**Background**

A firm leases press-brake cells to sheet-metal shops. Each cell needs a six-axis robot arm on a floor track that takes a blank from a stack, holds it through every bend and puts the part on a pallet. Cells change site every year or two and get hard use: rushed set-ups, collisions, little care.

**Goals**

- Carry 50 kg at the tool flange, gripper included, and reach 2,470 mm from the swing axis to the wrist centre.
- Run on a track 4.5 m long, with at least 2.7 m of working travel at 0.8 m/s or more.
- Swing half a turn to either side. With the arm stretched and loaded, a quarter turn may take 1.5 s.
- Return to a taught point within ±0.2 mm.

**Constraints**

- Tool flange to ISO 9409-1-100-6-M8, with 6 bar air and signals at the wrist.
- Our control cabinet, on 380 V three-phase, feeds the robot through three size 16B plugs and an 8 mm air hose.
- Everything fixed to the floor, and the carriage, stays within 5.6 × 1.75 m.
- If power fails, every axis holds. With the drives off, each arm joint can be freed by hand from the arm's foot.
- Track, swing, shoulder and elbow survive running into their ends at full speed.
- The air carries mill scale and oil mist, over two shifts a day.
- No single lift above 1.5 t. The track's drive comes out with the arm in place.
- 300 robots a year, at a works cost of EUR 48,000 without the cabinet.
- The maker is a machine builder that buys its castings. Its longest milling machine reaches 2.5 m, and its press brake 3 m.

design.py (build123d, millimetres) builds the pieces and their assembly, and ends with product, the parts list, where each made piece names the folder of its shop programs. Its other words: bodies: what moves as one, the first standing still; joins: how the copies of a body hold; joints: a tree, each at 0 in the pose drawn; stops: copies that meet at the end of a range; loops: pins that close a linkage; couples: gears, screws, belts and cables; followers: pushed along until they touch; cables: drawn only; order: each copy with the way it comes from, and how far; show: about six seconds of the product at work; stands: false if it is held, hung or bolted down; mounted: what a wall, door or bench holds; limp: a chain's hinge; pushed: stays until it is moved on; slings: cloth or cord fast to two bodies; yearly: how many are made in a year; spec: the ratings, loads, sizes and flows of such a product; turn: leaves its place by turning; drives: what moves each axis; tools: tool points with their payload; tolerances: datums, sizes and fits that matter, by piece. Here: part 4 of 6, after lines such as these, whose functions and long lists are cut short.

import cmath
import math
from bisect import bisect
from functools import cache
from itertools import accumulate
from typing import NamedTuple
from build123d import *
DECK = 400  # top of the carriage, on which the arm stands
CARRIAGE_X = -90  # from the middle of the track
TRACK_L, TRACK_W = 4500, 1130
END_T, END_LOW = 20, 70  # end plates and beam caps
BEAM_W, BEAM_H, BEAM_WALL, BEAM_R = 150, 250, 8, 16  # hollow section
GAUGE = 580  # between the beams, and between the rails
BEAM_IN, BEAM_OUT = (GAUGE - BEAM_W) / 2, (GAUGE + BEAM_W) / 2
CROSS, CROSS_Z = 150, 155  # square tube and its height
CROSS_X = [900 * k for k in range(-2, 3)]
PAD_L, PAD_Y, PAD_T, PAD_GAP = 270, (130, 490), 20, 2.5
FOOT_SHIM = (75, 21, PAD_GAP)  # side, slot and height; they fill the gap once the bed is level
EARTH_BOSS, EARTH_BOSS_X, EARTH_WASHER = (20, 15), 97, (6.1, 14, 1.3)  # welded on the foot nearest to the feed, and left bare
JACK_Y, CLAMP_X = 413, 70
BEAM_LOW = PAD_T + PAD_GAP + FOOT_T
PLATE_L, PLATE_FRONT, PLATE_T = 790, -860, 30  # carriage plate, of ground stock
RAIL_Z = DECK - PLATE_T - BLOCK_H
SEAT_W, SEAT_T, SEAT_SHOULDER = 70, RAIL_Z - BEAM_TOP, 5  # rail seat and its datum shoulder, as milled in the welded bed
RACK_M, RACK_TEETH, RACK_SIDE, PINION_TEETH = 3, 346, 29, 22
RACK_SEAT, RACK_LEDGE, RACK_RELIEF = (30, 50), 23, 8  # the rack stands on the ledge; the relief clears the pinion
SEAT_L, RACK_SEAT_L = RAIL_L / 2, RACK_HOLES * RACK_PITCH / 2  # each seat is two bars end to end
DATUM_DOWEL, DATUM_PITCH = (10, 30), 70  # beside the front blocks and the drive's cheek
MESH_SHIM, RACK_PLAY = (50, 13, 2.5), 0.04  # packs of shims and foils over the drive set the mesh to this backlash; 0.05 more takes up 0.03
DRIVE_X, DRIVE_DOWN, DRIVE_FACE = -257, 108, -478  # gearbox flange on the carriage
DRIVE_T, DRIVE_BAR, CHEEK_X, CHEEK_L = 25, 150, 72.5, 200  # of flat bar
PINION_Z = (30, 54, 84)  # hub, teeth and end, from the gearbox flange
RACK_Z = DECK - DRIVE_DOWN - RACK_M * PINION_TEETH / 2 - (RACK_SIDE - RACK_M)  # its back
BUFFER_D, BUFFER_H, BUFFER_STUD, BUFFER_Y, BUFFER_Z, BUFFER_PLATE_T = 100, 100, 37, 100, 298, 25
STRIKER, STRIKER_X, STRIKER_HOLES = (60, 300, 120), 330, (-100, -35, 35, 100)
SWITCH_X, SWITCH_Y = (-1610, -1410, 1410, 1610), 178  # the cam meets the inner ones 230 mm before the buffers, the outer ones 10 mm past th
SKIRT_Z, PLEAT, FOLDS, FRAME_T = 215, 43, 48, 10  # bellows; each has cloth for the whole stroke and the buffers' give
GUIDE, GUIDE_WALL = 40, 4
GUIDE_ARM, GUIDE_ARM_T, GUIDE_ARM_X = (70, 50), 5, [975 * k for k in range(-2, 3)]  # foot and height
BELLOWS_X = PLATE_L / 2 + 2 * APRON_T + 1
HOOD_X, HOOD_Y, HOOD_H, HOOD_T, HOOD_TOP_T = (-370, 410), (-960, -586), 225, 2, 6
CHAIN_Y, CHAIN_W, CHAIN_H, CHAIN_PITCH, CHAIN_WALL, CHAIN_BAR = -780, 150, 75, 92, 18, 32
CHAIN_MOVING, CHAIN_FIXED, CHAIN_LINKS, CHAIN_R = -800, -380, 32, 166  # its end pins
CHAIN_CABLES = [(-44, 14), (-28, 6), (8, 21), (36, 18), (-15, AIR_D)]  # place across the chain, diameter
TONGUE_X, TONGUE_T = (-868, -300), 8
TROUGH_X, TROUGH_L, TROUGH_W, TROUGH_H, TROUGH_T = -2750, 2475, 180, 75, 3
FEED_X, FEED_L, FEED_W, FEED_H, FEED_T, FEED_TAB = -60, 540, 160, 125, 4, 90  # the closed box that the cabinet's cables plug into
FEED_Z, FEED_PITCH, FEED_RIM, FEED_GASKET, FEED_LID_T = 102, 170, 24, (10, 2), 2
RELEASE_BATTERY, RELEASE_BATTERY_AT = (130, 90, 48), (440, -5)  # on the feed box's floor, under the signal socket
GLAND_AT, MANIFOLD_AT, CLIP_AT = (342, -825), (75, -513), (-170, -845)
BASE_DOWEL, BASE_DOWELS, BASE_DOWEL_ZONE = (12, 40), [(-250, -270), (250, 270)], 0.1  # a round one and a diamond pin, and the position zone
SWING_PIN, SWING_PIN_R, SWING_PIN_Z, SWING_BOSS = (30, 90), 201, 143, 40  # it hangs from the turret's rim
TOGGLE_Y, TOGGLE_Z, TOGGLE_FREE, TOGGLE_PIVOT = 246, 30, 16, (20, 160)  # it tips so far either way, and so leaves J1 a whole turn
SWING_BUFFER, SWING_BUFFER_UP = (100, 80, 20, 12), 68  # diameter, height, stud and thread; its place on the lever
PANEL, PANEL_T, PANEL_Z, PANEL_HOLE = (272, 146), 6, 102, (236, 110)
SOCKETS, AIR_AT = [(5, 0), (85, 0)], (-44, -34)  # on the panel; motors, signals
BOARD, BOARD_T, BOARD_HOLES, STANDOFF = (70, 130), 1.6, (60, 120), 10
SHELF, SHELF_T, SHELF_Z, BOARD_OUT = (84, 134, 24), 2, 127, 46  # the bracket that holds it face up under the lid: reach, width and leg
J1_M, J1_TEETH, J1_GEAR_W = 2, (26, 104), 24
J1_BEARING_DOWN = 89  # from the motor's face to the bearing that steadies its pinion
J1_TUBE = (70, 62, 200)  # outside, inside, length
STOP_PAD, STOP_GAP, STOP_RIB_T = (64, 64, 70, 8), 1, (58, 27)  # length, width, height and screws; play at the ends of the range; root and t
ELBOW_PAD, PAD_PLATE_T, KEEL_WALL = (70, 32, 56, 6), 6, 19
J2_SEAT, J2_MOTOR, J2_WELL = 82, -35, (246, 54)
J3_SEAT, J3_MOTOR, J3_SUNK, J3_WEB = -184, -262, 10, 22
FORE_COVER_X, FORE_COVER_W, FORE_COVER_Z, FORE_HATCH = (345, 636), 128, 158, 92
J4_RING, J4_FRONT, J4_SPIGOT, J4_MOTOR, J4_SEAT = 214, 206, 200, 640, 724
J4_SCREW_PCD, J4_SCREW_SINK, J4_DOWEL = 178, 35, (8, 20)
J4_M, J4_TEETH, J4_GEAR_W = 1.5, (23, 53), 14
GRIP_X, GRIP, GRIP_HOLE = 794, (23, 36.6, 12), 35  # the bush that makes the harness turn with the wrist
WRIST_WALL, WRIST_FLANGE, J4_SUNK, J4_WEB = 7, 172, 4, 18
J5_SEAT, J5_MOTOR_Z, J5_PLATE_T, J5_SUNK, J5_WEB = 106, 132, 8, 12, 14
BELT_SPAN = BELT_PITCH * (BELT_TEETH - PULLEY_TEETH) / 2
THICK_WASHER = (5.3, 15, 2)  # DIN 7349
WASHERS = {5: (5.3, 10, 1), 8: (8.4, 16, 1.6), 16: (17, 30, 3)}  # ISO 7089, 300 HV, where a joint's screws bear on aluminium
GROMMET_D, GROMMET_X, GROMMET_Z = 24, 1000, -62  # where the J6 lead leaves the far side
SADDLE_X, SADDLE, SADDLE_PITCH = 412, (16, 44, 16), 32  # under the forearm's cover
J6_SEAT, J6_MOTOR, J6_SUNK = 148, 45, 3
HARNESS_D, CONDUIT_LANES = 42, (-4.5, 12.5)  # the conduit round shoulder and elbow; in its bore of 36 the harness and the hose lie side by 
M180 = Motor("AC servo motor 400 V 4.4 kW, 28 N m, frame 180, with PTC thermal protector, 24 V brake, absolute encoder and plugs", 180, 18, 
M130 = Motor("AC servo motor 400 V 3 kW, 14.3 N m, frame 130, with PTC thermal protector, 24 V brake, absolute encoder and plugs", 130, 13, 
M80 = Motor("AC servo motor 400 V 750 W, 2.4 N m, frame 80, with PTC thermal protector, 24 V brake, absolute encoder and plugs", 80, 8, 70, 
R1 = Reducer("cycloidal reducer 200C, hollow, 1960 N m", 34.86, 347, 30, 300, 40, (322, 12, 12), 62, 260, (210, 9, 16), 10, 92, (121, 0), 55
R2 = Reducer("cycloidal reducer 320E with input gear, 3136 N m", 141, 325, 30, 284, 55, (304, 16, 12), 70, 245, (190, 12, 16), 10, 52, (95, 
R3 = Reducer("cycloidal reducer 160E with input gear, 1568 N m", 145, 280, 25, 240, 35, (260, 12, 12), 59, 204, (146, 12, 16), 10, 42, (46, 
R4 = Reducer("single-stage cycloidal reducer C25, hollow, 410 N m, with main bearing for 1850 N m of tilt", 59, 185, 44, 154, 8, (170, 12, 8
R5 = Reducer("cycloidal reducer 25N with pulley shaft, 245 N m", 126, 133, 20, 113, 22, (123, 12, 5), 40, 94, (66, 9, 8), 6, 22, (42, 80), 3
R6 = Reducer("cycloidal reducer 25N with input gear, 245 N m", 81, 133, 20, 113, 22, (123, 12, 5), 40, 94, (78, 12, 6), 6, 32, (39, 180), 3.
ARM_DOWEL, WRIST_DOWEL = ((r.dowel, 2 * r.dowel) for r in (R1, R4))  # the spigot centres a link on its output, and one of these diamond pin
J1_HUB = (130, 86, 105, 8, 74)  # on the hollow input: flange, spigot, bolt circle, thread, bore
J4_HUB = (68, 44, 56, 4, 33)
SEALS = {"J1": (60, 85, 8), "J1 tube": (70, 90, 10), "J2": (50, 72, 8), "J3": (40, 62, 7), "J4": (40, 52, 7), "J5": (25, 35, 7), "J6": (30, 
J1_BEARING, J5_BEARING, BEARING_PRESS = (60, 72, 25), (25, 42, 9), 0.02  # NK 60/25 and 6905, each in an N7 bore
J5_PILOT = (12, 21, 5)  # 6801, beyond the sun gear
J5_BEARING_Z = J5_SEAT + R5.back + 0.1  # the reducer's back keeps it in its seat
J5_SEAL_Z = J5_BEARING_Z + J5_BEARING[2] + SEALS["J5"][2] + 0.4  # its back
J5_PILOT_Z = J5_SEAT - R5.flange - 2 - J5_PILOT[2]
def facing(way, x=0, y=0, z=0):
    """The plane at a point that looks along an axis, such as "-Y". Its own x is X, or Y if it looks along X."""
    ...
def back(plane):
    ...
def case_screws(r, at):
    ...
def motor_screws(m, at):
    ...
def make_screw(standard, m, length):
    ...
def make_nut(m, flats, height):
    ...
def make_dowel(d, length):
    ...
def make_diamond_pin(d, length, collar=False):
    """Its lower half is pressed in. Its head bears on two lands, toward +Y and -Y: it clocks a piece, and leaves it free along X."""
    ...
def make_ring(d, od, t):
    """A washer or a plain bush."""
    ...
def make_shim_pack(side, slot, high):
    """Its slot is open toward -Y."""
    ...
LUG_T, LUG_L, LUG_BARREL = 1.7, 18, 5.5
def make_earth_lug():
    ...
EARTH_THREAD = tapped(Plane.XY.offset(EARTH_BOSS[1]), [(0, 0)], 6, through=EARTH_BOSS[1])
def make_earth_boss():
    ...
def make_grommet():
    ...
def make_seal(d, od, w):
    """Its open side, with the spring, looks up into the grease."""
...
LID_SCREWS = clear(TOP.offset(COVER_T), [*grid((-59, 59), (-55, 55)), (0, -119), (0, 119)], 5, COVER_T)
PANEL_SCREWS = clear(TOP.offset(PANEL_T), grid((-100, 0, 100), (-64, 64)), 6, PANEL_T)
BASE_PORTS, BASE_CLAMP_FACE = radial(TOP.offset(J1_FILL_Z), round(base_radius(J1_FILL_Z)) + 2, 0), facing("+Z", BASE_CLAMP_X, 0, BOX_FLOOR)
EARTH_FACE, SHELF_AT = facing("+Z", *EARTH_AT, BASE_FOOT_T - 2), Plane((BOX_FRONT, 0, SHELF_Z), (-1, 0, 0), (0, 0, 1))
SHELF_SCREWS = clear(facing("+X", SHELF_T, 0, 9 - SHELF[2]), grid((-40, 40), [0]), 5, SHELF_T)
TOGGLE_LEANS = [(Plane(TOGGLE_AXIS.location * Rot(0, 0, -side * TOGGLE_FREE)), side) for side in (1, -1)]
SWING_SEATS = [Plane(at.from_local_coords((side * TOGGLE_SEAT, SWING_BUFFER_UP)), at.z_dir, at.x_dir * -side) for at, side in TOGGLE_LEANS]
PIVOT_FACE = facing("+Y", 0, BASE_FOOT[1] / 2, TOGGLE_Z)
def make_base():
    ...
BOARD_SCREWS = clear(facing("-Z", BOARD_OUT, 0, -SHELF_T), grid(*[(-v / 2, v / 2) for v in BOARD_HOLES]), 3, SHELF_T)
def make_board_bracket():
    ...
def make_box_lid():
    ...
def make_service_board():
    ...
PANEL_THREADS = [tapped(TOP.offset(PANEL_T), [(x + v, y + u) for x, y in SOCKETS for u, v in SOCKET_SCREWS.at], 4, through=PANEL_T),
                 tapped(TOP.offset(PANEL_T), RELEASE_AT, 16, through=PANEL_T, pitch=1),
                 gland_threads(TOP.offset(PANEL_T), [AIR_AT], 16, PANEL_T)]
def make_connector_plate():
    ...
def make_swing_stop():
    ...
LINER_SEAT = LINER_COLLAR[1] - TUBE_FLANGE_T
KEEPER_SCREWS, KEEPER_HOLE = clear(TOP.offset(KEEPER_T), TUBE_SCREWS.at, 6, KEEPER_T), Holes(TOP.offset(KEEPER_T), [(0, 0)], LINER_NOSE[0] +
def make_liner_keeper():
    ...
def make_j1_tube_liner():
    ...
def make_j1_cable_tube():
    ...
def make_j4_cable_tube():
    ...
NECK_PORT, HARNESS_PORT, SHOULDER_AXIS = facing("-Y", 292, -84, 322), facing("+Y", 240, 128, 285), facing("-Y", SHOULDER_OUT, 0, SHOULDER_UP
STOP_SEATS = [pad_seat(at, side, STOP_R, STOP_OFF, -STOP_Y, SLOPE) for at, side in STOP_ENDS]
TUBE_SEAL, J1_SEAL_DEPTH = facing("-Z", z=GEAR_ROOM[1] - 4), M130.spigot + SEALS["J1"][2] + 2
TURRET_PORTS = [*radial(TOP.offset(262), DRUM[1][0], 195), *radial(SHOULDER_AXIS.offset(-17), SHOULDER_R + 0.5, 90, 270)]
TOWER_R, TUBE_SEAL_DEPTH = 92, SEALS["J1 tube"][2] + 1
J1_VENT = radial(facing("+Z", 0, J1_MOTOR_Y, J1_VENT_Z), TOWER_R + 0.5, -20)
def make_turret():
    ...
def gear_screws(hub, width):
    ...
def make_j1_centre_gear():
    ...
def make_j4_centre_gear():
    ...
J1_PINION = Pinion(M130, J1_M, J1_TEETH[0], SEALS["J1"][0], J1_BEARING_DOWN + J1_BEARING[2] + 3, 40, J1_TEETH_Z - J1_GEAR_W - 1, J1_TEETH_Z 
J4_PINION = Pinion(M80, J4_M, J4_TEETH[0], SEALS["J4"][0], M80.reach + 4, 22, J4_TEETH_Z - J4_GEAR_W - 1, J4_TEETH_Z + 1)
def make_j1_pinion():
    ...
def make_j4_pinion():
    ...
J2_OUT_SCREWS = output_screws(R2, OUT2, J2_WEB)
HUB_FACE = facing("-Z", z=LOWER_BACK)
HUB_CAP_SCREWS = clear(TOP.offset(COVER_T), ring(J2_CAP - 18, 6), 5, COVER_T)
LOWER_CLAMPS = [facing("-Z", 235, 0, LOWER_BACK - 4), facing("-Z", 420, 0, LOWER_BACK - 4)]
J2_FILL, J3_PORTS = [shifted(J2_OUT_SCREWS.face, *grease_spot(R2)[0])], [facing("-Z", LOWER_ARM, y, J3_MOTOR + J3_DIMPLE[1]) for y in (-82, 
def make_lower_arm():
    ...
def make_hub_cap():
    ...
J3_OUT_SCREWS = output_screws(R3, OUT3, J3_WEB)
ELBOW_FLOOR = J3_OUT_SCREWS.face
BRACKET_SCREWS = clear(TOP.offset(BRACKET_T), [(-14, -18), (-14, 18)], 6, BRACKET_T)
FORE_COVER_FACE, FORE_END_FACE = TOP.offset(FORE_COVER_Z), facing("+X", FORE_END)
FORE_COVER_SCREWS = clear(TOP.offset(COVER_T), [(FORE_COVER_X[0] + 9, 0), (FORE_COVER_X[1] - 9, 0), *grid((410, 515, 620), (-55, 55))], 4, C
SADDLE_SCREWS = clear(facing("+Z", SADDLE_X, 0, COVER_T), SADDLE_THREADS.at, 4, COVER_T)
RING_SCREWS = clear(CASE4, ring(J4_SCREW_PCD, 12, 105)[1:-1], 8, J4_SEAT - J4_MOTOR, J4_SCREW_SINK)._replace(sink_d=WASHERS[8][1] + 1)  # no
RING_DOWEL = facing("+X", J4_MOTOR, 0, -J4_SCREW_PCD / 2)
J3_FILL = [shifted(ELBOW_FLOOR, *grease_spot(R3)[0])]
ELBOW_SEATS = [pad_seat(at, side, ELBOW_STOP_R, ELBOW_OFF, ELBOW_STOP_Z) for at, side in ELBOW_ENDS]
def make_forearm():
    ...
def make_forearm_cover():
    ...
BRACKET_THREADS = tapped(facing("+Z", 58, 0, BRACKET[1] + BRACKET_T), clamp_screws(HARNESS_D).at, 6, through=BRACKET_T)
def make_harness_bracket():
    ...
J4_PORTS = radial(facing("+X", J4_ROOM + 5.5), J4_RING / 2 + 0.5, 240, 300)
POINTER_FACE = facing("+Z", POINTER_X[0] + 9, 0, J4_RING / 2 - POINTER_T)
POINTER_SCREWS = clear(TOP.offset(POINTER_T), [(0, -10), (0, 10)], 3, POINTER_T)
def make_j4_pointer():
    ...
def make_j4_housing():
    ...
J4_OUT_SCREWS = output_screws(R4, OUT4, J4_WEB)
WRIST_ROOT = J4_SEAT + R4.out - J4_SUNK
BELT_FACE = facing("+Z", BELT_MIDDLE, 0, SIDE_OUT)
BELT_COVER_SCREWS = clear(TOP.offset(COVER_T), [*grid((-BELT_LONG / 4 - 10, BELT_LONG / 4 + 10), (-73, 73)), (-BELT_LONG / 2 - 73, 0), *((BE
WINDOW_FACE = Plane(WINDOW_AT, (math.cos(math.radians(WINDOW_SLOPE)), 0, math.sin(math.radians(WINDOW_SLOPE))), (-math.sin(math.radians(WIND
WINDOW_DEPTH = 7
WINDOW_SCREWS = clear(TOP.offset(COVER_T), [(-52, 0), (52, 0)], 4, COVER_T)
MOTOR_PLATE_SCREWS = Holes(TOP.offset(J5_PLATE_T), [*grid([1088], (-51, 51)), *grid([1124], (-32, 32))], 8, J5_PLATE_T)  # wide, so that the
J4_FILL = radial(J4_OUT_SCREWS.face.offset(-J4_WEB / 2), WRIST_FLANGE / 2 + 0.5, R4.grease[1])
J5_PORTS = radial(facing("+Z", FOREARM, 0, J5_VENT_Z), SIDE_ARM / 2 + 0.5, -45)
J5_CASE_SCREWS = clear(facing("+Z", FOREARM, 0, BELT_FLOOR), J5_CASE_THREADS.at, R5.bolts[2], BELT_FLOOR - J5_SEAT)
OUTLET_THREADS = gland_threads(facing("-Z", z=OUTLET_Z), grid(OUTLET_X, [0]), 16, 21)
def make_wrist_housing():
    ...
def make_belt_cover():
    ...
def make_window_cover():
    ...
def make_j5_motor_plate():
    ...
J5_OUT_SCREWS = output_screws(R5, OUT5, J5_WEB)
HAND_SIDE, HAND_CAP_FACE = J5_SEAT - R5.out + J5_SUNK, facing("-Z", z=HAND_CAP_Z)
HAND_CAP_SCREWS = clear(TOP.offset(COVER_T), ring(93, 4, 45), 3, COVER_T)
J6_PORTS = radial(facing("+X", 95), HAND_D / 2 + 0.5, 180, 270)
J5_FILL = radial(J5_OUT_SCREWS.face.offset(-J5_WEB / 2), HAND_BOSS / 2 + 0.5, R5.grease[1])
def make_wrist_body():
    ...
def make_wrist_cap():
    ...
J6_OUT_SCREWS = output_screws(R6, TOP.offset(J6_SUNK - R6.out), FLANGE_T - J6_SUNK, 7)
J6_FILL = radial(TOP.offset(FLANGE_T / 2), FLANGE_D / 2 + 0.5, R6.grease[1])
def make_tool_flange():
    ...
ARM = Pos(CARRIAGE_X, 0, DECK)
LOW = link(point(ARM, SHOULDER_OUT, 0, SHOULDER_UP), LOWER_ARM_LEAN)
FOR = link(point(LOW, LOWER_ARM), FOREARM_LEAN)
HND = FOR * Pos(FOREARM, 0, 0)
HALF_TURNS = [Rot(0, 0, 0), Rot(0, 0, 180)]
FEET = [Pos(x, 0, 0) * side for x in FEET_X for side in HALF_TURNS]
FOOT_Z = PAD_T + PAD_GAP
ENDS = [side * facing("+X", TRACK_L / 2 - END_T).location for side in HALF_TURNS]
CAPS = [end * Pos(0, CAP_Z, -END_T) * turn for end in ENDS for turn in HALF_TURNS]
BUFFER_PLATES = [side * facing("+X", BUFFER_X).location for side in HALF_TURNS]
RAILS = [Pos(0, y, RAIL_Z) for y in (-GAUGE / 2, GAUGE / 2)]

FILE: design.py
RACK_X = DRIVE_X  # so that the pinion is at its middle when the carriage is
RACK = Pos(RACK_X, -BEAM_OUT - RACK_SEAT[0], RACK_Z)
SWITCHES = [Pos(x, BEAM_IN, SWITCH_Z) * Rot(180, 0, 0) for x in SWITCH_X]
DRIVE = ARM * facing("+Y", DRIVE_X, DRIVE_FACE, -DRIVE_DOWN).location
PINION_TURN = 90 + (CARRIAGE_X / (math.pi * RACK_M) + 0.5) % 1 * 360 / PINION_TEETH
PINION = DRIVE * Rot(0, 0, PINION_TURN)
HOOD = ARM * Pos(0, 0, -PLATE_T - HOOD_H)
APRONS = [ARM * side for side in HALF_TURNS]
LEFT_BELLOWS = TRACK_L / 2 - END_T + CARRIAGE_X - BELLOWS_X
RIGHT_BELLOWS = LEFT_BELLOWS - 2 * CARRIAGE_X
FRAMES = [*(side * Pos(END_T - TRACK_L / 2, 0, DECK) for side in HALF_TURNS), *(place * Pos(BELLOWS_X, 0, 0) for place in APRONS)]
CHAIN_ENDS = [Pos(CHAIN_FIXED, CHAIN_Y, CHAIN_LOW), Pos(CHAIN_MOVING, CHAIN_Y, CHAIN_HIGH)]
CHAIN_CLAMPS = [end * Pos(0, 0, chain_tab(k == 0)) for k, end in enumerate(CHAIN_ENDS)]
FEED = Pos(FEED_X, CHAIN_Y, TROUGH_T)
FEED_SOCKETS_AT = [FEED * FEED_FACE.location * Pos(x, y, 0) for x, y in FEED_SOCKETS]
FEED_LID = FEED * Pos(0, 0, FEED_H + FEED_GASKET[1])
CHAIN_GLANDS_AT, LEAD_GLANDS_AT = [holes.seats(FEED)[0] for holes in CHAIN_GLANDS], LEAD_GLANDS.seats(FEED)
MANIFOLD = ARM * Pos(*MANIFOLD_AT, 0)
CLIP = ARM * Pos(CLIP_AT[0], CLIP_AT[1] + 14, 0)
LID_AT, PANEL_AT = ARM * LID_FACE.location, ARM * PANEL_FACE.location
BOARD_BRACKET, HOOD_LID_AT = ARM * SHELF_AT.location, HOOD * HOOD_FRONT.location
BOARD_AT = BOARD_BRACKET * Pos(BOARD_OUT, 0, STANDOFF)
MESH_SHIMS = [ARM * Pos(x, y, -PLATE_T - MESH_SHIM[2]) * Rot(0, 0, math.copysign(90, DRIVE_X - x)) for x, y in DRIVE_SCREWS.at]
SWING_STOP = ARM * TOGGLE_LEANS[0][0].location
SWING_BUFFERS, SHOULDER_PADS, ELBOW_PADS = ([frame * seat.location for seat in seats] for frame, seats in ((ARM, SWING_SEATS), (ARM, STOP_SEATS), (FOR, ELBOW_SEATS)))
SOCKETS_AT = [PANEL_AT * Pos(x, y, PANEL_T) * Rot(0, 0, 90) for x, y in SOCKETS]
RELEASE_BUTTONS = PANEL_THREADS[1].seats(PANEL_AT)
*AIR_UNIONS, TOOL_SOCKET = *AIR_INLET.seats(FEED), *PANEL_THREADS[2].seats(PANEL_AT), *OUTLET_THREADS.seats(FOR)
BED_EARTH = FEET[5] * Pos(EARTH_BOSS_X, JACK_Y, BEAM_LOW)
LUGS = [EARTH_THREAD.seats(BED_EARTH)[0] * Rot(0, 0, 90), ARM * EARTH_FACE.location * Rot(0, 0, 180)]
MOTORS = {"J1": (M130, ARM * MOTOR1.location), "J2": (M180, ARM * MOTOR2.location), "J3": (M130, LOW * MOTOR3.location), "J4": (M80, FOR * MOTOR4.location),
          "J5": (M80, FOR * MOTOR5.location), "J6": (M80, HND * MOTOR6.location), "J7": (M130, DRIVE * GEARBOX_MOTOR.location)}
M1, M2, M3, M4, M5, M6, M7 = (place for _, place in MOTORS.values())
C1, C2, C3, C4, C5, C6 = (frame * plane.location for frame, plane in zip((ARM, ARM, LOW, FOR, FOR, HND), (CASE1, CASE2, CASE3, CASE4, CASE5, CASE6)))
O2, O3 = LOW * OUT2.location, FOR * OUT3.location
# the gears are turned so that a tooth meets a gap
GEAR1 = C1 * Pos(0, 0, hub_face(R1)) * Rot(180, 0, 0)
GEAR4 = C4 * Pos(0, 0, hub_face(R4)) * Rot(180, 0, 0)
ROTOR4 = M4 * Rot(0, 0, 90 / J4_TEETH[0])
DRIVEN_PULLEY = M5 * Pos(-BELT_SPAN, 0, 0)
TUBE1 = ARM * Pos(0, 0, BASE_ROOF)
KEEPER = TUBE1 * TUBE_SCREWS.face.location
FLANGE = C6 * Pos(0, 0, R6.out - J6_SUNK)
BRACKET_AT = FOR * ELBOW_FLOOR.location
CONDUIT_CLAMP = BRACKET_AT * BRACKET_THREADS.face.location
HARNESS_CLAMPS = [LOW * face.location for face in LOWER_CLAMPS]
WINDOW_COVER = FOR * WINDOW_FACE.offset(-WINDOW_DEPTH).location
MOTOR_PLATE = FOR * Pos(0, 0, J5_MOTOR_Z)
BASE_CLAMP, HOLDER_AT, NECK_GRIP_AT = (ARM * face.location for face in (BASE_CLAMP_FACE, HARNESS_PORT, NECK_PORT))
SADDLE_AT, J6_PLUG = FOR * Pos(SADDLE_X, 0, FORE_COVER_Z), M6 * facing("+X", 0.31 * M80.side + 9, 0, 17 - sum(M80.lengths)).location
OUTPUT_DOWELS = [place * Pos(r.out_bolts[0] / 2, 0, r.out - r.dowel) for r, place in zip((R1, R2, R3, R4, R5, R6), (C1, O2, O3, C4, C5, C6))]
BASE_PINS = [ARM * Pos(x, y, -BASE_DOWEL[1] / 2) * Rot(0, 0, math.degrees(math.atan2(y, x))) for x, y in BASE_DOWELS]


def chain_pins(travel):
    """From the fixed end along the trough, round the loop and up to the tongue, with the carriage moved by travel."""
    end, level = CHAIN_MOVING + travel, CARRIAGE_X + TONGUE_X[0] - CHAIN_PITCH + travel
    low, high = TROUGH_X, min(CHAIN_FIXED, level - CHAIN_PITCH)
    while high - low > 1e-6:
        loop = (low + high) / 2
        wrap = math.pi - math.atan2(CHAIN_HIGH - CHAIN_LOW - 2 * CHAIN_R, level - loop)
        path = [complex(CHAIN_FIXED, CHAIN_LOW), *(complex(loop - CHAIN_R * math.sin(wrap * k / 36), CHAIN_LOW + CHAIN_R * (1 - math.cos(wrap * k / 36))) for k in range(37)),
                complex(level, CHAIN_HIGH), complex(end + TRACK_L, CHAIN_HIGH)]
        pins = [path[0]]
        for a, b in zip(path, path[1:]):
            while abs(b - pins[-1]) >= CHAIN_PITCH and len(pins) <= CHAIN_LINKS:
                along = (b - a) / abs(b - a)
                last = (pins[-1] - a) / along
                pins.append(a + along * (last.real + math.sqrt(CHAIN_PITCH ** 2 - last.imag ** 2)))
        low, high = (low, loop) if pins[-1].real > end else (loop, high)
    return pins


def chain_bends(travel):
    """The angle at each pin."""
    pins = chain_pins(travel)
    runs = [-1, *(b - a for a, b in zip(pins, pins[1:]))]
    return [math.degrees(cmath.phase(a / b)) for a, b in zip(runs, runs[1:])]


PINS = chain_pins(0)
LINKS = [Pos(a.real, CHAIN_Y, a.imag) * Rot(0, -math.degrees(cmath.phase(b - a)), 0) for a, b in zip(PINS, PINS[1:])]


def seal_at(motor, place):
    return place * Pos(0, 0, motor.spigot + 2)


def plug_at(joint, k):
    motor, place = MOTORS[joint]
    return place * plug_planes(motor)[k].location


def on(places, holes):
    return [seat for place in places for seat in holes.seats(place)]


def on_washers(place, holes, m):
    return [seat * Pos(0, 0, WASHERS[m][2]) for seat in holes.seats(place)]


def ports(frame, faces, sunk=2):
    return [frame * face.location * Pos(0, 0, -sunk) for face in faces]


CAP_SCREW, BUTTON, PLUG = "ISO4762", "ISO7380", "DIN906"
# Cap screws are of class 12.9, tightened by torque; M8 in aluminium to 30 N m, which gives 23 kN. Those in shafts, gears and reducers take threadlocker, the plugs thread sealant,
# and the faces of reducers, motors, the base's lid and panel and the J1 tube's flange a liquid gasket; none of these is drawn
# name: standard, thread, length, body, seats
SCREWS = {
    "Jack screw": ("ISO4017", 20, 50, "bed", [foot * Pos(0, JACK_Y, PAD_T + 50) for foot in FEET]),
    "Foot screw": (CAP_SCREW, 16, 40, "bed", on([foot * Pos(0, 0, FOOT_Z) for foot in FEET], FOOT_CLAMPS)),
    "Rail screw": (CAP_SCREW, 12, 35, "bed", on(RAILS, RAIL_SCREWS)),
    "Rack screw": (CAP_SCREW, 8, 35, "bed", on([RACK], RACK_SCREWS)),
    "End plate screw": (CAP_SCREW, 20, 40, "bed", on(ENDS, END_BOLTS)),
    "Bellows end screw": (CAP_SCREW, 6, 30, "bed", on(ENDS, END_SCREWS)),
    "Bed earth screw": ("ISO4017", 6, 12, "bed", [LUGS[0] * Pos(0, 0, LUG_T + EARTH_WASHER[2])]),
    "Chain foot screw": (CAP_SCREW, 6, 60, "bed", on(CHAIN_CLAMPS[:1], GRIP_SCREWS)),
    "Chain head screw": (CAP_SCREW, 6, 60, "carriage", on(CHAIN_CLAMPS[1:], GRIP_SCREWS)),
    "Feed socket screw": (CAP_SCREW, 4, 10, "bed", on(FEED_SOCKETS_AT, SOCKET_SCREWS)),
    "Feed lid screw": (BUTTON, 5, 10, "bed", on([FEED_LID], FEED_LID_SCREWS)),
    "Block screw": (CAP_SCREW, 12, 35, "carriage", on([ARM], BLOCK_SCREWS)),
    "Drive screw": (CAP_SCREW, 12, 40, "carriage", on([ARM], DRIVE_SCREWS)),
    "Striker screw": (CAP_SCREW, 12, 35, "carriage", on([ARM], STRIKER_SCREWS)),
    "Cam screw": (CAP_SCREW, 8, 30, "carriage", on([ARM], CAM_SCREWS)),
    "Cheek screw": (CAP_SCREW, 10, 30, "carriage", on([DRIVE], CHEEK_SCREWS)),

    "Gearbox screw": (CAP_SCREW, 8, 30, "carriage", on([DRIVE], GEARBOX_SCREWS)),
    "J7 motor screw": (CAP_SCREW, 8, 25, "carriage", on([M7], motor_screws(M130, TOP))),
    "Track pinion screw": (CAP_SCREW, 12, 30, "track pinion", on([PINION * Pos(0, 0, PINION_Z[2])], PINION_SCREW)),
    "Hood screw": (CAP_SCREW, 6, 30, "carriage", on([ARM], HOOD_SCREWS)),
    "Hood lid screw": (BUTTON, 4, 8, "carriage", on([HOOD_LID_AT], HOOD_LID_SCREWS)),
    "Tongue screw": (CAP_SCREW, 8, 25, "carriage", on([ARM], TONGUE_SCREWS)),
    "Bellows plate screw": (BUTTON, 6, 12, "carriage", on(APRONS, APRON_SCREWS)),
    "Bellows screw": (BUTTON, 6, 12, "carriage", on(APRONS, APRON_BELLOWS)),
    "Manifold screw": (CAP_SCREW, 5, 30, "carriage", on([MANIFOLD], MANIFOLD_SCREWS)),
    "Cable clamp screw": (CAP_SCREW, 6, 35, "carriage", on([CLIP], clamp_screws(CLIP_D))),
    "Base screw": (CAP_SCREW, 20, 55, "carriage", on([ARM], BASE_SCREWS)),
    "Lid screw": (BUTTON, 5, 10, "carriage", on([LID_AT], LID_SCREWS)),
    "Board bracket screw": (BUTTON, 5, 10, "carriage", on([BOARD_BRACKET], SHELF_SCREWS)),
    "Standoff screw": (BUTTON, 3, 6, "carriage", on([BOARD_BRACKET], BOARD_SCREWS)),
    "Board screw": (BUTTON, 3, 6, "carriage", [BOARD_AT * Pos(x, y, BOARD_T) for x, y in BOARD_SCREWS.at]),
    "Connector plate screw": (CAP_SCREW, 6, 16, "carriage", on([PANEL_AT], PANEL_SCREWS)),
    "Socket screw": (CAP_SCREW, 4, 10, "carriage", on(SOCKETS_AT, SOCKET_SCREWS)),
    "Earth screw": ("ISO4017", 6, 12, "carriage", [LUGS[1] * Pos(0, 0, LUG_T + EARTH_WASHER[2])]),
    "Base clamp screw": (CAP_SCREW, 6, 45, "carriage", on([BASE_CLAMP], BASE_CLAMP_SCREWS)),
    "Base grease plug": (PLUG, 10, 8, "carriage", ports(ARM, BASE_PORTS, 4)),
    "J1 tube screw": (CAP_SCREW, 6, 20, "carriage", on([KEEPER], KEEPER_SCREWS)),
    "J1 output screw": (CAP_SCREW, 16, 45, "carriage", on([ARM], J1_OUT_SCREWS)),
    "J1 case screw": (CAP_SCREW, 12, 50, "turret", on([C1], case_screws(R1, TOP))),
    "J1 gear screw": (CAP_SCREW, 8, 35, "J1 input", on([GEAR1], gear_screws(J1_HUB, J1_GEAR_W))),
    "J1 motor screw": (CAP_SCREW, 8, 25, "turret", on([M1], motor_screws(M130, TOP))),
    "J1 pinion screw": (CAP_SCREW, 8, 120, "J1 rotor", on([M1], J1_PINION.screw())),
    "J2 case screw": (CAP_SCREW, 12, 50, "turret", on([C2], case_screws(R2, TOP))),
    "J2 motor screw": (CAP_SCREW, 12, 35, "turret", on([M2], motor_screws(M180, TOP))),
    "J2 gear screw": (CAP_SCREW, 12, 40, "J2 rotor", [M2 * Pos(0, 0, M180.reach + 16)]),
    "Turret grease plug": (PLUG, 10, 8, "turret", ports(ARM, [*TURRET_PORTS, *J1_VENT])),
    "Holder screw": (CAP_SCREW, 5, 16, "turret", on([HOLDER_AT], HOLDER_SCREWS)),
    "Shoulder buffer screw": (CAP_SCREW, STOP_PAD[3], 20, "turret", on(SHOULDER_PADS, pad_screws(STOP_PAD))),
    "J2 fill plug": (PLUG, 10, 8, "lower arm", ports(LOW, J2_FILL)),
    "J2 output screw": (CAP_SCREW, 16, 55, "lower arm", on([LOW], J2_OUT_SCREWS)),
    "Hub cap screw": (BUTTON, 5, 10, "lower arm", on([LOW * HUB_FACE.location], HUB_CAP_SCREWS)),
    "Harness clamp screw": (CAP_SCREW, 6, 65, "lower arm", on(HARNESS_CLAMPS, clamp_screws(HARNESS_D))),
    "J3 case screw": (CAP_SCREW, 12, 45, "lower arm", on([C3], case_screws(R3, TOP))),
    "J3 motor screw": (CAP_SCREW, 8, 25, "lower arm", on([M3], motor_screws(M130, TOP))),
    "J3 gear screw": (CAP_SCREW, 8, 30, "J3 rotor", [M3 * Pos(0, 0, M130.reach + 16)]),
    "Elbow grease plug": (PLUG, 10, 8, "lower arm", ports(LOW, J3_PORTS)),
    "J3 output screw": (CAP_SCREW, 16, 50, "forearm", on_washers(FOR, J3_OUT_SCREWS, 16)),
    "J3 fill plug": (PLUG, 10, 8, "forearm", ports(FOR, J3_FILL)),
    "Elbow buffer screw": (CAP_SCREW, ELBOW_PAD[3], 16, "forearm", on(ELBOW_PADS, pad_screws(ELBOW_PAD))),
    "Bracket screw": (CAP_SCREW, 6, 16, "forearm", on([BRACKET_AT], BRACKET_SCREWS)),
    "Conduit clamp screw": (CAP_SCREW, 6, 60, "forearm", on([CONDUIT_CLAMP], clamp_screws(HARNESS_D))),
    "Forearm cover screw": (BUTTON, 4, 10, "forearm", on([FOR * FORE_COVER_FACE.location], FORE_COVER_SCREWS)),
    "Saddle screw": (BUTTON, 4, 12, "forearm", on([FOR * FORE_COVER_FACE.location], SADDLE_SCREWS)),
    "Pointer screw": (BUTTON, 3, 8, "forearm", on([FOR * POINTER_FACE.location], POINTER_SCREWS)),
    "J4 housing screw": (CAP_SCREW, 8, 70, "forearm", on_washers(FOR, RING_SCREWS, 8)),
    "J4 grease plug": (PLUG, 10, 8, "forearm", ports(FOR, J4_PORTS)),
    "J4 case screw": (CAP_SCREW, 8, 65, "forearm", on([C4], case_screws(R4, TOP))),
    "J4 gear screw": (CAP_SCREW, 4, 20, "J4 input", on([GEAR4], gear_screws(J4_HUB, J4_GEAR_W))),
    "J4 motor screw": (CAP_SCREW, 6, 16, "forearm", on([M4], motor_screws(M80, TOP))),
    "J4 pinion screw": (CAP_SCREW, 6, 40, "J4 rotor", on([M4], J4_PINION.screw())),
    "J4 output screw": (CAP_SCREW, 8, 35, "wrist", on_washers(FOR, J4_OUT_SCREWS, 8)),
    "J4 fill plug": (PLUG, 10, 8, "wrist", ports(FOR, J4_FILL)),
    "J5 case screw": (CAP_SCREW, 5, 55, "wrist", on_washers(FOR, J5_CASE_SCREWS, 5)),
    "J5 motor screw": (CAP_SCREW, 6, 16, "wrist", on([M5], motor_screws(M80, TOP))),
    "Motor plate screw": (CAP_SCREW, 5, 20, "wrist", on([MOTOR_PLATE * Pos(0, 0, THICK_WASHER[2])], MOTOR_PLATE_SCREWS)),
    "J5 grease plug": (PLUG, 10, 8, "wrist", ports(FOR, J5_PORTS)),
    "Motor pulley screw": (BUTTON, 6, 12, "J5 rotor", on([M5], PULLEY_SCREW)),
    "Reducer pulley screw": (BUTTON, 6, 12, "J5 input", on([DRIVEN_PULLEY], PULLEY_SCREW)),
    "Belt cover screw": (BUTTON, 4, 10, "wrist", on([FOR * BELT_FACE.location], BELT_COVER_SCREWS)),
    "Window screw": (BUTTON, 4, 10, "wrist", on([WINDOW_COVER], WINDOW_SCREWS)),
    "J5 output screw": (CAP_SCREW, 8, 30, "hand", on_washers(HND, J5_OUT_SCREWS, 8)),
    "J5 fill plug": (PLUG, 10, 8, "hand", ports(HND, J5_FILL, 1)),
    "Wrist cap screw": (BUTTON, 3, 8, "hand", on([HND * HAND_CAP_FACE.location], HAND_CAP_SCREWS)),
    "J6 case screw": (CAP_SCREW, 5, 30, "hand", on([C6], case_screws(R6, TOP))),
    "J6 motor screw": (CAP_SCREW, 6, 16, "hand", on([M6], motor_screws(M80, TOP))),
    "J6 gear screw": (CAP_SCREW, 6, 25, "J6 rotor", [M6 * Pos(0, 0, M80.reach + 16)]),
    "J6 grease plug": (PLUG, 10, 8, "hand", ports(HND, J6_PORTS)),
    "J6 output screw": (CAP_SCREW, 6, 20, "flange", on([FLANGE], J6_OUT_SCREWS)),
    "J6 fill plug": (PLUG, 10, 8, "flange", ports(FLANGE, J6_FILL)),
}


def screws(name):
    standard, m, length, _, seats = SCREWS[name]
    return [seat * make_screw(standard, m, length) for seat in seats]


if __name__ == "__main__":
    assembly = Compound(children=[
        *[foot * make_floor_pad() for foot in FEET],  # Floor pad
        *[foot * Pos(0, 0, FOOT_Z) * make_foot_plate() for foot in FEET],  # Foot plate
        *[foot * Pos(x, y, PAD_T) * Rot(0, 0, math.copysign(90, -x)) * make_shim_pack(*FOOT_SHIM) for foot in FEET for x, y in PAD_THREADS.at],  # Shim pack
        *[place * make_earth_lug() for place in LUGS],  # Earth lug
        *[place * Pos(0, 0, LUG_T) * make_ring(*EARTH_WASHER) for place in LUGS],  # Earth washer
        BED_EARTH * make_earth_boss(),  # Earth boss-1
        *[foot * Pos(0, JACK_Y, BEAM_LOW) * make_nut(20, 30, 18) for foot in FEET],  # Jack nut
        *[Pos(0, y, BEAM_LOW + BEAM_H / 2) * make_beam() for y in (-GAUGE / 2, GAUGE / 2)],  # Beam
        *[Pos(x, 0, CROSS_Z) * Rot(0, 0, 90) * make_cross_member() for x in CROSS_X],  # Cross member
        *[place * make_beam_cap() for place in CAPS],  # Beam cap
        *[place * make_end_plate() for place in ENDS],  # End plate
        *[rail * Pos(side * SEAT_L / 2, 0, -SEAT_T) * make_rail_seat() for rail in RAILS for side in (-1, 1)],  # Rail seat
        *[rail * make_rail() for rail in RAILS],  # Rail
        *[facing("-Y", RACK_X + side * RACK_SEAT_L / 2, -BEAM_OUT, RACK_Z).location * make_rack_seat() for side in (-1, 1)],  # Rack seat
        RACK * make_rack(),  # Rack-1
        *[side * Pos(0, GUIDE_Y, SKIRT_Z - 1) * Rot(180, 0, 0) * make_bellows_guide() for side in HALF_TURNS],  # Bellows guide
        *[side * Pos(x, BEAM_OUT, SKIRT_Z - 1 - GUIDE_WALL - GUIDE_ARM[1]) * make_guide_arm() for side in HALF_TURNS for x in GUIDE_ARM_X],  # Guide arm
        *[place * make_buffer_plate() for place in BUFFER_PLATES],  # Buffer plate
        *[place * Pos(x, z, 0) * Rot(180, 0, 0) * make_buffer(BUFFER_D, BUFFER_H, BUFFER_STUD, 12) for place in BUFFER_PLATES for x, z in BUFFER_HOLES.at],  # Buffer
        *[seat * make_nut(12, 18, 10.8) for seat in on(BUFFER_PLATES, BUFFER_HOLES)],  # Buffer nut
        *[place * make_switch_bracket() for place in SWITCHES],  # Switch bracket
        *[Pos(x, SWITCH_Y, SWITCH_FACE) * make_switch() for x in SWITCH_X],  # Proximity switch
        *[Pos(x, SWITCH_Y, SWITCH_Z) * make_nut(12, 18, 6) for x in SWITCH_X],  # Switch nut
        *[Pos(TROUGH_X + k * TROUGH_L, CHAIN_Y, 0) * make_trough() for k in range(2)],  # Trough
        Pos(CHAIN_FIXED, CHAIN_Y, TROUGH_T) * make_chain_anchor(),  # Chain anchor-1
        FEED * make_feed_plate(),  # Feed plate-1
        FEED * make_feed_wall(),  # Feed wall-1
        FEED * Pos(0, 0, FEED_H - FEED_T) * make_feed_rim(),  # Feed rim-1
        FEED * Pos(0, 0, FEED_H) * make_feed_gasket(),  # Feed gasket-1
        FEED_LID * make_feed_lid(),  # Feed lid-1
        FEED * Pos(*RELEASE_BATTERY_AT, 0) * make_release_battery(),  # Release battery-1
        CHAIN_GLANDS_AT[2] * make_gland(32, CHAIN_CABLES[2][1]),  # Motor cable gland-1
        CHAIN_GLANDS_AT[3] * make_gland(32, CHAIN_CABLES[3][1]),  # Signal cable gland-1
        *[place * make_gland(16, CHAIN_CABLES[1][1]) for place in (CHAIN_GLANDS_AT[1], *LEAD_GLANDS_AT)],  # Lead gland
        *[place * make_air_union() for place in AIR_UNIONS],  # Air union
        *[place * make_socket() for place in FEED_SOCKETS_AT],  # Feed socket
        CHAIN_ENDS[0] * make_chain_end(True),  # Chain foot-1
        *[place * make_chain_link() for place in LINKS],  # Chain link
        CHAIN_ENDS[1] * make_chain_end(False),  # Chain head-1
        *[place * make_chain_clamp() for place in CHAIN_CLAMPS],  # Chain clamp
        *[place * make_bellows_frame() for place in FRAMES],  # Bellows frame
        Pos(END_T - TRACK_L / 2, 0, DECK) * make_bellows(LEFT_BELLOWS),  # Left bellows-1
        ARM * Pos(BELLOWS_X, 0, 0) * make_bellows(RIGHT_BELLOWS),  # Right bellows-1
        ARM * make_carriage_plate(),  # Carriage plate-1
        *[Pos(CARRIAGE_X + x, y, RAIL_Z) * HALF_TURNS[x > 0] * make_block() for x, y in BLOCKS],  # Runner block
        *[ARM * Pos(x, 0, -PLATE_T) * make_striker() for x in (-STRIKER_X, STRIKER_X)],  # Striker
        ARM * Pos(0, SWITCH_Y, -PLATE_T) * make_switch_cam(),  # Switch cam-1
        *[place * make_bellows_plate() for place in APRONS],  # Bellows plate
        ARM * make_chain_tongue(),  # Chain tongue-1
        DRIVE * make_drive_plate(),  # Drive plate-1
        *[place * make_shim_pack(*MESH_SHIM) for place in MESH_SHIMS],  # Mesh shim
        *[DRIVE * Pos(x, 0, 0) * make_drive_cheek() for x in (-CHEEK_X, CHEEK_X)],  # Drive cheek
        DRIVE * make_gearbox(),  # Track gearbox-1
        PINION * make_gearbox_output(),  # Track gearbox output-1
        M7 * make_gearbox_input(),  # Track gearbox input-1
        PINION * make_track_pinion(),  # Track pinion-1
        PINION * Pos(0, 0, PINION_Z[2]) * make_pinion_washer(),  # Pinion washer-1
        HOOD * make_hood_floor(),  # Hood floor-1
        HOOD * Pos(0, 0, HOOD_T) * make_hood_wall(),  # Hood wall-1
        HOOD * Pos(0, 0, HOOD_H - HOOD_TOP_T) * make_hood_top(),  # Hood top-1
        HOOD_LID_AT * make_hood_lid(),  # Hood lid-1
        *[place * make_gland(25, CHAIN_CABLES[0][1]) for place in (ARM * Pos(*GLAND_AT, 0), CHAIN_GLANDS_AT[0])],  # Cable gland
        CLIP * make_clamp(CLIP_D),  # Cable clamp-1
        MANIFOLD * make_manifold(),  # Grease manifold-1
        BASE_PINS[0] * make_dowel(*BASE_DOWEL),  # Base dowel-1
        BASE_PINS[1] * make_diamond_pin(*BASE_DOWEL, collar=True),  # Base diamond pin-1
        *[ARM * Pos(x, y, -PLATE_T - DATUM_DOWEL[1] / 2) * make_dowel(*DATUM_DOWEL) for x, y in DATUMS],  # Datum dowel
        *[place * make_diamond_pin(*ARM_DOWEL) for place in OUTPUT_DOWELS[:3]],  # Arm dowel
        *[place * make_diamond_pin(*WRIST_DOWEL) for place in OUTPUT_DOWELS[3:]],  # Wrist dowel
        ARM * make_base(),  # Base-1
        SWING_STOP * make_swing_stop(),  # Swing stop-1
        ARM * back(PIVOT_FACE).offset(3).location * make_dowel(*TOGGLE_PIVOT),  # Swing stop pivot-1
        *[place * make_buffer(*SWING_BUFFER) for place in SWING_BUFFERS],  # Swing buffer
        ARM * Pos(0, -SWING_PIN_R, SWING_PIN_Z) * make_dowel(*SWING_PIN),  # Swing pin-1
        BASE_CLAMP * make_base_clamp(),  # Base clamp-1
        LID_AT * make_box_lid(),  # Box lid-1
        BOARD_BRACKET * make_board_bracket(),  # Board bracket-1
        *[BOARD_AT * Pos(x, y, -STANDOFF) * make_nut(3, 5.5, STANDOFF) for x, y in BOARD_SCREWS.at],  # Standoff
        BOARD_AT * make_service_board(),  # Service board-1
        PANEL_AT * make_connector_plate(),  # Connector plate-1
        *[place * make_socket() for place in SOCKETS_AT],  # Base socket
        *[place * make_hood_plug() for place in SOCKETS_AT],  # Base plug
        *[place * make_release_button() for place in RELEASE_BUTTONS],  # Release button
        TUBE1 * make_j1_cable_tube(),  # J1 cable tube-1
        *[TUBE1 * end * make_j1_tube_liner() for end in (facing("-Z", z=LINER_SEAT).location, Pos(0, 0, J1_TUBE[2]))],  # J1 tube liner
        KEEPER * make_liner_keeper(),  # Liner keeper-1
        ARM * make_turret(),  # Turret-1
        C1 * make_case(R1),  # J1 reducer case-1
        C1 * make_output(R1),  # J1 reducer output-1
        C1 * make_hollow_input(R1, J1_HUB),  # J1 reducer input-1
        GEAR1 * make_j1_centre_gear(),  # J1 centre gear-1
        M1 * make_j1_pinion(),  # J1 pinion-1
        M1 * Pos(0, 0, J1_BEARING_DOWN) * make_needle_bearing(*J1_BEARING),  # J1 bearing outer ring-1
        seal_at(M130, M1) * make_seal(*SEALS["J1"]),  # J1 seal-1
        ARM * TUBE_SEAL.offset(-TUBE_SEAL_DEPTH).location * make_seal(*SEALS["J1 tube"]),  # J1 tube seal-1
        NECK_GRIP_AT * make_neck_grip(),  # Neck grip-1
        HOLDER_AT * make_conduit_holder(),  # Conduit holder-1
        *[place * make_stop_pad(STOP_PAD) for place in SHOULDER_PADS],  # Shoulder buffer
        C2 * make_case(R2),  # J2 reducer case-1
        O2 * make_output(R2),  # J2 reducer output-1
        M2 * make_input_gear(R2, M180, J2_SEAT - J2_MOTOR),  # J2 input gear-1
        seal_at(M180, M2) * make_seal(*SEALS["J2"]),  # J2 seal-1
        LOW * make_lower_arm(),  # Lower arm-1

        LOW * HUB_FACE.location * make_hub_cap(),  # Hub cap-1
        *[place * make_clamp(HARNESS_D) for place in HARNESS_CLAMPS],  # Harness clamp
        C3 * make_case(R3),  # J3 reducer case-1
        O3 * make_output(R3),  # J3 reducer output-1
        M3 * make_input_gear(R3, M130, J3_SEAT - J3_MOTOR),  # J3 input gear-1
        seal_at(M130, M3) * make_seal(*SEALS["J3"]),  # J3 seal-1
        FOR * make_forearm(),  # Forearm-1
        *[place * make_stop_pad(ELBOW_PAD) for place in ELBOW_PADS],  # Elbow buffer
        FOR * FORE_COVER_FACE.location * make_forearm_cover(),  # Forearm cover-1
        SADDLE_AT * make_lead_saddle(),  # Lead saddle-1
        *[seat * make_ring(*WASHERS[16]) for seat in J3_OUT_SCREWS.seats(FOR)],  # J3 output washer
        BRACKET_AT * make_harness_bracket(),  # Harness bracket-1
        CONDUIT_CLAMP * make_clamp(HARNESS_D),  # Conduit clamp-1
        FOR * make_j4_housing(),  # J4 housing-1
        *[seat * make_ring(*WASHERS[8]) for seat in RING_SCREWS.seats(FOR)],  # J4 housing washer
        FOR * RING_DOWEL.offset(-J4_DOWEL[1] / 2).location * Rot(0, 0, 90) * make_diamond_pin(*J4_DOWEL, collar=True),  # J4 housing dowel-1
        FOR * POINTER_FACE.location * make_j4_pointer(),  # J4 pointer-1
        FOR * facing("+X", J4_MOTOR).location * make_j4_cable_tube(),  # J4 cable tube-1
        C4 * make_case(R4),  # J4 reducer case-1
        C4 * make_output(R4),  # J4 reducer output-1
        C4 * make_hollow_input(R4, J4_HUB),  # J4 reducer input-1
        GEAR4 * make_j4_centre_gear(),  # J4 centre gear-1
        ROTOR4 * make_j4_pinion(),  # J4 pinion-1
        seal_at(M80, M4) * make_seal(*SEALS["J4"]),  # J4 seal-1
        FOR * make_wrist_housing(),  # Wrist housing-1
        *[seat * make_ring(*WASHERS[8]) for seat in J4_OUT_SCREWS.seats(FOR)],  # J4 output washer
        *[seat * make_ring(*WASHERS[5]) for seat in J5_CASE_SCREWS.seats(FOR)],  # J5 case washer
        *[seat * make_ring(*WASHERS[8]) for seat in J5_OUT_SCREWS.seats(HND)],  # J5 output washer
        TOOL_SOCKET * make_tool_socket(),  # Tool socket-1
        FOR * facing("-X", WRIST_ROOT + J4_SUNK + 8).location * make_seal(*SEALS["J6"]),  # Wrist seal-1
        FOR * facing("+X", GRIP_X).location * make_ring(*GRIP),  # Harness grip-1
        C5 * make_case(R5),  # J5 reducer case-1
        C5 * make_output(R5),  # J5 reducer output-1
        DRIVEN_PULLEY * make_pulley_shaft(),  # J5 pulley shaft-1
        HND * Pos(0, 0, J5_BEARING_Z) * make_bearing_ring(J5_BEARING, True),  # J5 bearing outer ring-1
        HND * Pos(0, 0, J5_BEARING_Z) * make_bearing_ring(J5_BEARING, False),  # J5 bearing inner ring-1
        HND * Pos(0, 0, J5_PILOT_Z) * make_bearing_ring(J5_PILOT, True),  # J5 pilot bearing outer ring-1
        HND * Pos(0, 0, J5_PILOT_Z) * make_bearing_ring(J5_PILOT, False),  # J5 pilot bearing inner ring-1
        HND * facing("-Z", z=J5_SEAL_Z).location * make_seal(*SEALS["J5"]),  # J5 seal-1
        MOTOR_PLATE * make_j5_motor_plate(),  # J5 motor plate-1
        *[seat * make_ring(*THICK_WASHER) for seat in on([MOTOR_PLATE], MOTOR_PLATE_SCREWS)],  # Motor plate washer
        *[place * make_pulley() for place in (M5, DRIVEN_PULLEY)],  # Pulley
        DRIVEN_PULLEY * make_belt(),  # Belt-1
        FOR * BELT_FACE.location * make_belt_cover(),  # Belt cover-1
        FOR * Pos(GROMMET_X, 0, GROMMET_Z) * make_grommet(),  # Lead grommet-1
        WINDOW_COVER * make_window_cover(),  # Window cover-1
        HND * make_wrist_body(),  # Wrist body-1
        HND * HAND_CAP_FACE.location * make_wrist_cap(),  # Wrist cap-1
        C6 * make_case(R6),  # J6 reducer case-1
        C6 * make_output(R6),  # J6 reducer output-1
        M6 * make_input_gear(R6, M80, J6_SEAT - J6_MOTOR),  # J6 input gear-1
        seal_at(M80, M6) * make_seal(*SEALS["J6"]),  # Wrist seal-2
        FLANGE * make_tool_flange(),  # Tool flange-1
        M1 * make_stator(M130),  # J1 motor stator-1
        M1 * make_rotor(M130),  # J1 motor rotor-1
        M1 * make_brake(M130),  # J1 motor brake-1
        M1 * make_encoder(M130),  # J1 motor encoder-1
        plug_at("J1", 0) * make_motor_plug(32),  # J1 power plug-1
        plug_at("J1", 1) * make_motor_plug(26),  # J1 encoder plug-1
        M2 * make_stator(M180),  # J2 motor stator-1
        M2 * make_rotor(M180),  # J2 motor rotor-1
        M2 * make_brake(M180),  # J2 motor brake-1
        M2 * make_encoder(M180),  # J2 motor encoder-1
        plug_at("J2", 0) * make_motor_plug(32),  # J2 power plug-1
        plug_at("J2", 1) * make_motor_plug(26),  # J2 encoder plug-1
        M3 * make_stator(M130),  # J3 motor stator-1
        M3 * make_rotor(M130),  # J3 motor rotor-1
        M3 * make_brake(M130),  # J3 motor brake-1
        M3 * make_encoder(M130),  # J3 motor encoder-1
        plug_at("J3", 0) * make_motor_plug(32),  # J3 power plug-1
        plug_at("J3", 1) * make_motor_plug(26),  # J3 encoder plug-1
        M4 * make_stator(M80),  # J4 motor stator-1
        ROTOR4 * make_rotor(M80),  # J4 motor rotor-1
        M4 * make_brake(M80),  # J4 motor brake-1
        M4 * make_encoder(M80),  # J4 motor encoder-1
        M5 * make_stator(M80),  # J5 motor stator-1
        M5 * make_rotor(M80),  # J5 motor rotor-1
        M5 * make_brake(M80),  # J5 motor brake-1
        M5 * make_encoder(M80),  # J5 motor encoder-1
        M6 * make_stator(M80),  # J6 motor stator-1
        M6 * make_rotor(M80),  # J6 motor rotor-1
        M6 * make_brake(M80),  # J6 motor brake-1
        M6 * make_encoder(M80),  # J6 motor encoder-1
        J6_PLUG * make_motor_plug(22),  # J6 motor plug-1
        M7 * make_stator(M130),  # J7 motor stator-1
        M7 * make_rotor(M130),  # J7 motor rotor-1
        M7 * make_brake(M130),  # J7 motor brake-1
        M7 * make_encoder(M130),  # J7 motor encoder-1
        plug_at("J7", 0) * make_motor_plug(32),  # J7 power plug-1
        plug_at("J7", 1) * make_motor_plug(26),  # J7 encoder plug-1
        *screws("Jack screw"),  # Jack screw
        *screws("Foot screw"),  # Foot screw
        *screws("Rail screw"),  # Rail screw
        *screws("Rack screw"),  # Rack screw
        *screws("End plate screw"),  # End plate screw
        *screws("Bellows end screw"),  # Bellows end screw
        *screws("Bed earth screw"),  # Bed earth screw
        *screws("Chain foot screw"),  # Chain foot screw
        *screws("Chain head screw"),  # Chain head screw
        *screws("Feed socket screw"),  # Feed socket screw
        *screws("Feed lid screw"),  # Feed lid screw
        *screws("Block screw"),  # Block screw
        *screws("Drive screw"),  # Drive screw
        *screws("Striker screw"),  # Striker screw
        *screws("Cam screw"),  # Cam screw
        *screws("Cheek screw"),  # Cheek screw
        *screws("Gearbox screw"),  # Gearbox screw
        *screws("J7 motor screw"),  # J7 motor screw
        *screws("Track pinion screw"),  # Track pinion screw
        *screws("Hood screw"),  # Hood screw
        *screws("Hood lid screw"),  # Hood lid screw
        *screws("Tongue screw"),  # Tongue screw
        *screws("Bellows plate screw"),  # Bellows plate screw
        *screws("Bellows screw"),  # Bellows screw
        *screws("Manifold screw"),  # Manifold screw
        *screws("Cable clamp screw"),  # Cable clamp screw
        *screws("Base screw"),  # Base screw
        *screws("Lid screw"),  # Lid screw
        *screws("Board bracket screw"),  # Board bracket screw
        *screws("Standoff screw"),  # Standoff screw
        *screws("Board screw"),  # Board screw
        *screws("Connector plate screw"),  # Connector plate screw
        *screws("Socket screw"),  # Socket screw
        *screws("Earth screw"),  # Earth screw
        *screws("Base clamp screw"),  # Base clamp screw
        *screws("Base grease plug"),  # Base grease plug
        *screws("J1 tube screw"),  # J1 tube screw
        *screws("J1 output screw"),  # J1 output screw
        *screws("J1 case screw"),  # J1 case screw
        *screws("J1 gear screw"),  # J1 gear screw
        *screws("J1 motor screw"),  # J1 motor screw
        *screws("J1 pinion screw"),  # J1 pinion screw
        *screws("J2 case screw"),  # J2 case screw
        *screws("J2 motor screw"),  # J2 motor screw
        *screws("J2 gear screw"),  # J2 gear screw
        *screws("Turret grease plug"),  # Turret grease plug
        *screws("Holder screw"),  # Holder screw
        *screws("Shoulder buffer screw"),  # Shoulder buffer screw
        *screws("J2 fill plug"),  # J2 fill plug
        *screws("J2 output screw"),  # J2 output screw
        *screws("Hub cap screw"),  # Hub cap screw
        *screws("Harness clamp screw"),  # Harness clamp screw
        *screws("J3 case screw"),  # J3 case screw
        *screws("J3 motor screw"),  # J3 motor screw
        *screws("J3 gear screw"),  # J3 gear screw
        *screws("Elbow grease plug"),  # Elbow grease plug
        *screws("J3 output screw"),  # J3 output screw
        *screws("J3 fill plug"),  # J3 fill plug
        *screws("Elbow buffer screw"),  # Elbow buffer screw
        *screws("Bracket screw"),  # Bracket screw
        *screws("Conduit clamp screw"),  # Conduit clamp screw
        *screws("Forearm cover screw"),  # Forearm cover screw
        *screws("Saddle screw"),  # Saddle screw
        *screws("Pointer screw"),  # Pointer screw
        *screws("J4 housing screw"),  # J4 housing screw
        *screws("J4 grease plug"),  # J4 grease plug
        *screws("J4 case screw"),  # J4 case screw
        *screws("J4 gear screw"),  # J4 gear screw
        *screws("J4 motor screw"),  # J4 motor screw
        *screws("J4 pinion screw"),  # J4 pinion screw
        *screws("J4 output screw"),  # J4 output screw
        *screws("J4 fill plug"),  # J4 fill plug
        *screws("J5 case screw"),  # J5 case screw
        *screws("J5 motor screw"),  # J5 motor screw
        *screws("Motor plate screw"),  # Motor plate screw
        *screws("J5 grease plug"),  # J5 grease plug
        *screws("Motor pulley screw"),  # Motor pulley screw
        *screws("Reducer pulley screw"),  # Reducer pulley screw
        *screws("Belt cover screw"),  # Belt cover screw
        *screws("Window screw"),  # Window screw
        *screws("J5 output screw"),  # J5 output screw
        *screws("J5 fill plug"),  # J5 fill plug
        *screws("Wrist cap screw"),  # Wrist cap screw
        *screws("J6 case screw"),  # J6 case screw
        *screws("J6 motor screw"),  # J6 motor screw
        *screws("J6 gear screw"),  # J6 gear screw
        *screws("J6 grease plug"),  # J6 grease plug
        *screws("J6 output screw"),  # J6 output screw
        *screws("J6 fill plug"),  # J6 fill plug
    ])

# ---------------------------------------------------------------- product
WHITE, BLACK, GREY, DARK = "#ecedea paint", "#1c1c1f paint", "#b9b8ae paint", "#3a3c42 paint"
S235, S355, GEAR_STEEL, IRON, A356, SHEET_ALU = "mild steel S235", "structural steel S355", "case-hardening steel 16MnCr5", "ductile iron", "aluminium A356", "aluminium 5052-H32"
MADE = {
    "Floor pad": (S235, "zinc steel"), "Foot plate": (S235, BLACK), "Beam": (S355, BLACK), "Cross member": (S355, BLACK), "Beam cap": (S235, BLACK), "End plate": (S235, BLACK),
    "Rail seat": (S355, BLACK), "Rack seat": (S355, BLACK), "Bellows guide": (S235, DARK), "Guide arm": (S235, BLACK), "Buffer plate": (S355, BLACK), "Switch bracket": (S235, BLACK),
    "Trough": (S235, BLACK), "Feed plate": (S235, BLACK), "Carriage plate": (S355, WHITE), "Striker": (S235, "blackened steel"), "Switch cam": (S235, "blackened steel"), "Bellows plate": (S235, WHITE),
    "Chain tongue": (S235, WHITE), "Drive plate": (S355, "blackened steel"), "Drive cheek": (S355, "blackened steel"), "Hood lid": ("steel DC01", GREY), "Pinion washer": (S355, "blackened steel"),
    "Hood floor": ("steel DC01", GREY), "Hood wall": ("steel DC01", GREY), "Hood top": (S235, GREY),
    "Base": (IRON, DARK), "Box lid": (S235, DARK), "Service board": ("FR4", "green"), "Connector plate": (S235, DARK), "J1 cable tube": ("steel C45", "steel"),
    "Turret": (IRON, WHITE), "J1 centre gear": (GEAR_STEEL, "steel"), "J1 pinion": (GEAR_STEEL, "steel"), "Lower arm": (IRON, WHITE), "Hub cap": (SHEET_ALU, WHITE),
    "Forearm": (A356, WHITE), "Forearm cover": (SHEET_ALU, BLACK), "Harness bracket": (S235, BLACK), "J4 housing": ("aluminium 6061-T6", WHITE), "J4 cable tube": ("steel C45", "steel"),
    "J4 centre gear": (GEAR_STEEL, "steel"), "J4 pinion": (GEAR_STEEL, "steel"), "Wrist housing": (A356, WHITE), "J5 motor plate": ("aluminium 6061-T6", "aluminium"),
    "Belt cover": (SHEET_ALU, BLACK), "Window cover": (SHEET_ALU, BLACK), "Wrist body": (A356, WHITE), "Wrist cap": (SHEET_ALU, WHITE), "Tool flange": ("alloy steel 42CrMo4", "blackened steel"),
    "Chain anchor": (S235, BLACK), "Feed wall": (S235, BLACK), "Feed rim": (S235, BLACK), "Feed lid": ("steel DC01", BLACK), "J1 tube liner": ("acetal (POM)", "white plastic"), "J4 pointer": ("steel DC01", "zinc steel"),
    "Swing stop": ("alloy steel 42CrMo4", "blackened steel"), "Board bracket": ("steel DC01", "zinc steel"), "Liner keeper": (S235, "zinc steel"),
}


def bought(name, material, finish, kg, *holes, **more):
    threads = [thread for pattern in holes for thread in pattern.threads()]
    return {"bought": name, "material": material, "finish": finish, "grams": round(1000 * kg), **({"threads": threads} if threads else {}), **more}


def stud(d, pitch, z0, z1):
    return {"threads": [{"male": True, "d": d, "pitch": pitch, "from": [0, 0, z0], "to": [0, 0, z1]}]}


def motor_pieces(joint):
    m = MOTORS[joint][0]
    plugs = {f"{joint} power plug": 0.012, f"{joint} encoder plug": 0.008} if m is not M80 else {"J6 motor plug": 0.02} if joint == "J6" else {}
    return {f"{joint} motor stator": bought(m.name, "steel", BLACK, 0.58 * m.kg), f"{joint} motor rotor": bought(m.name, "steel", "steel", 0.22 * m.kg, motor_end(m)),
            f"{joint} motor brake": bought(m.name, "steel", BLACK, 0.15 * m.kg), f"{joint} motor encoder": bought(m.name, "aluminium", "black plastic", 0.03 * m.kg),
            **{name: bought(m.name, "zinc", "nickel", share * m.kg) for name, share in plugs.items()}}


def reducer_pieces(joint, r, feed, *holes):
    share = 0.022 if r in (R2, R3) else 0.05
    return {f"{joint} reducer case": bought(r.name, "alloy steel", WHITE if r in (R4, R6) else "steel", 0.38 * r.kg, *[J5_CASE_THREADS] * (r is R5)),
            f"{joint} reducer output": bought(r.name, "bearing steel", "steel", (0.62 - share) * r.kg, output_threads(r)), f"{joint} {feed}": bought(r.name, "alloy steel", "steel", share * r.kg, *holes)}


GUIDEWAY, GEARBOX_NAME = "profile rail 45 with flanged ball blocks, 77 kN", "right-angle planetary gearbox 115, 10 to 1, 310 N m"
CONNECTOR = "heavy-duty connector 16B, keyed, base and hood, IP65, modular, 500 V, 12 poles of 40 A and 12 of 16 A for motors or 72 of 10 A for signals, with earth"
CABLE_CHAIN, COVER = "cable chain 75 x 150, pitch 92, glass-filled polyamide, with end brackets", f"pleated cover of coated fabric, {FOLDS} folds, with end frames"
LOCKED = {"Foot plate": FOOT_JACK, "Switch bracket": SWITCH_THREAD}  # threads under a lock nut
PIECES = {
    **{name: {"folder": name.lower().replace(" ", "_"), "material": material, "finish": finish, **({"threads": LOCKED[name].threads()} if name in LOCKED else {})} for name, (material, finish) in MADE.items()},
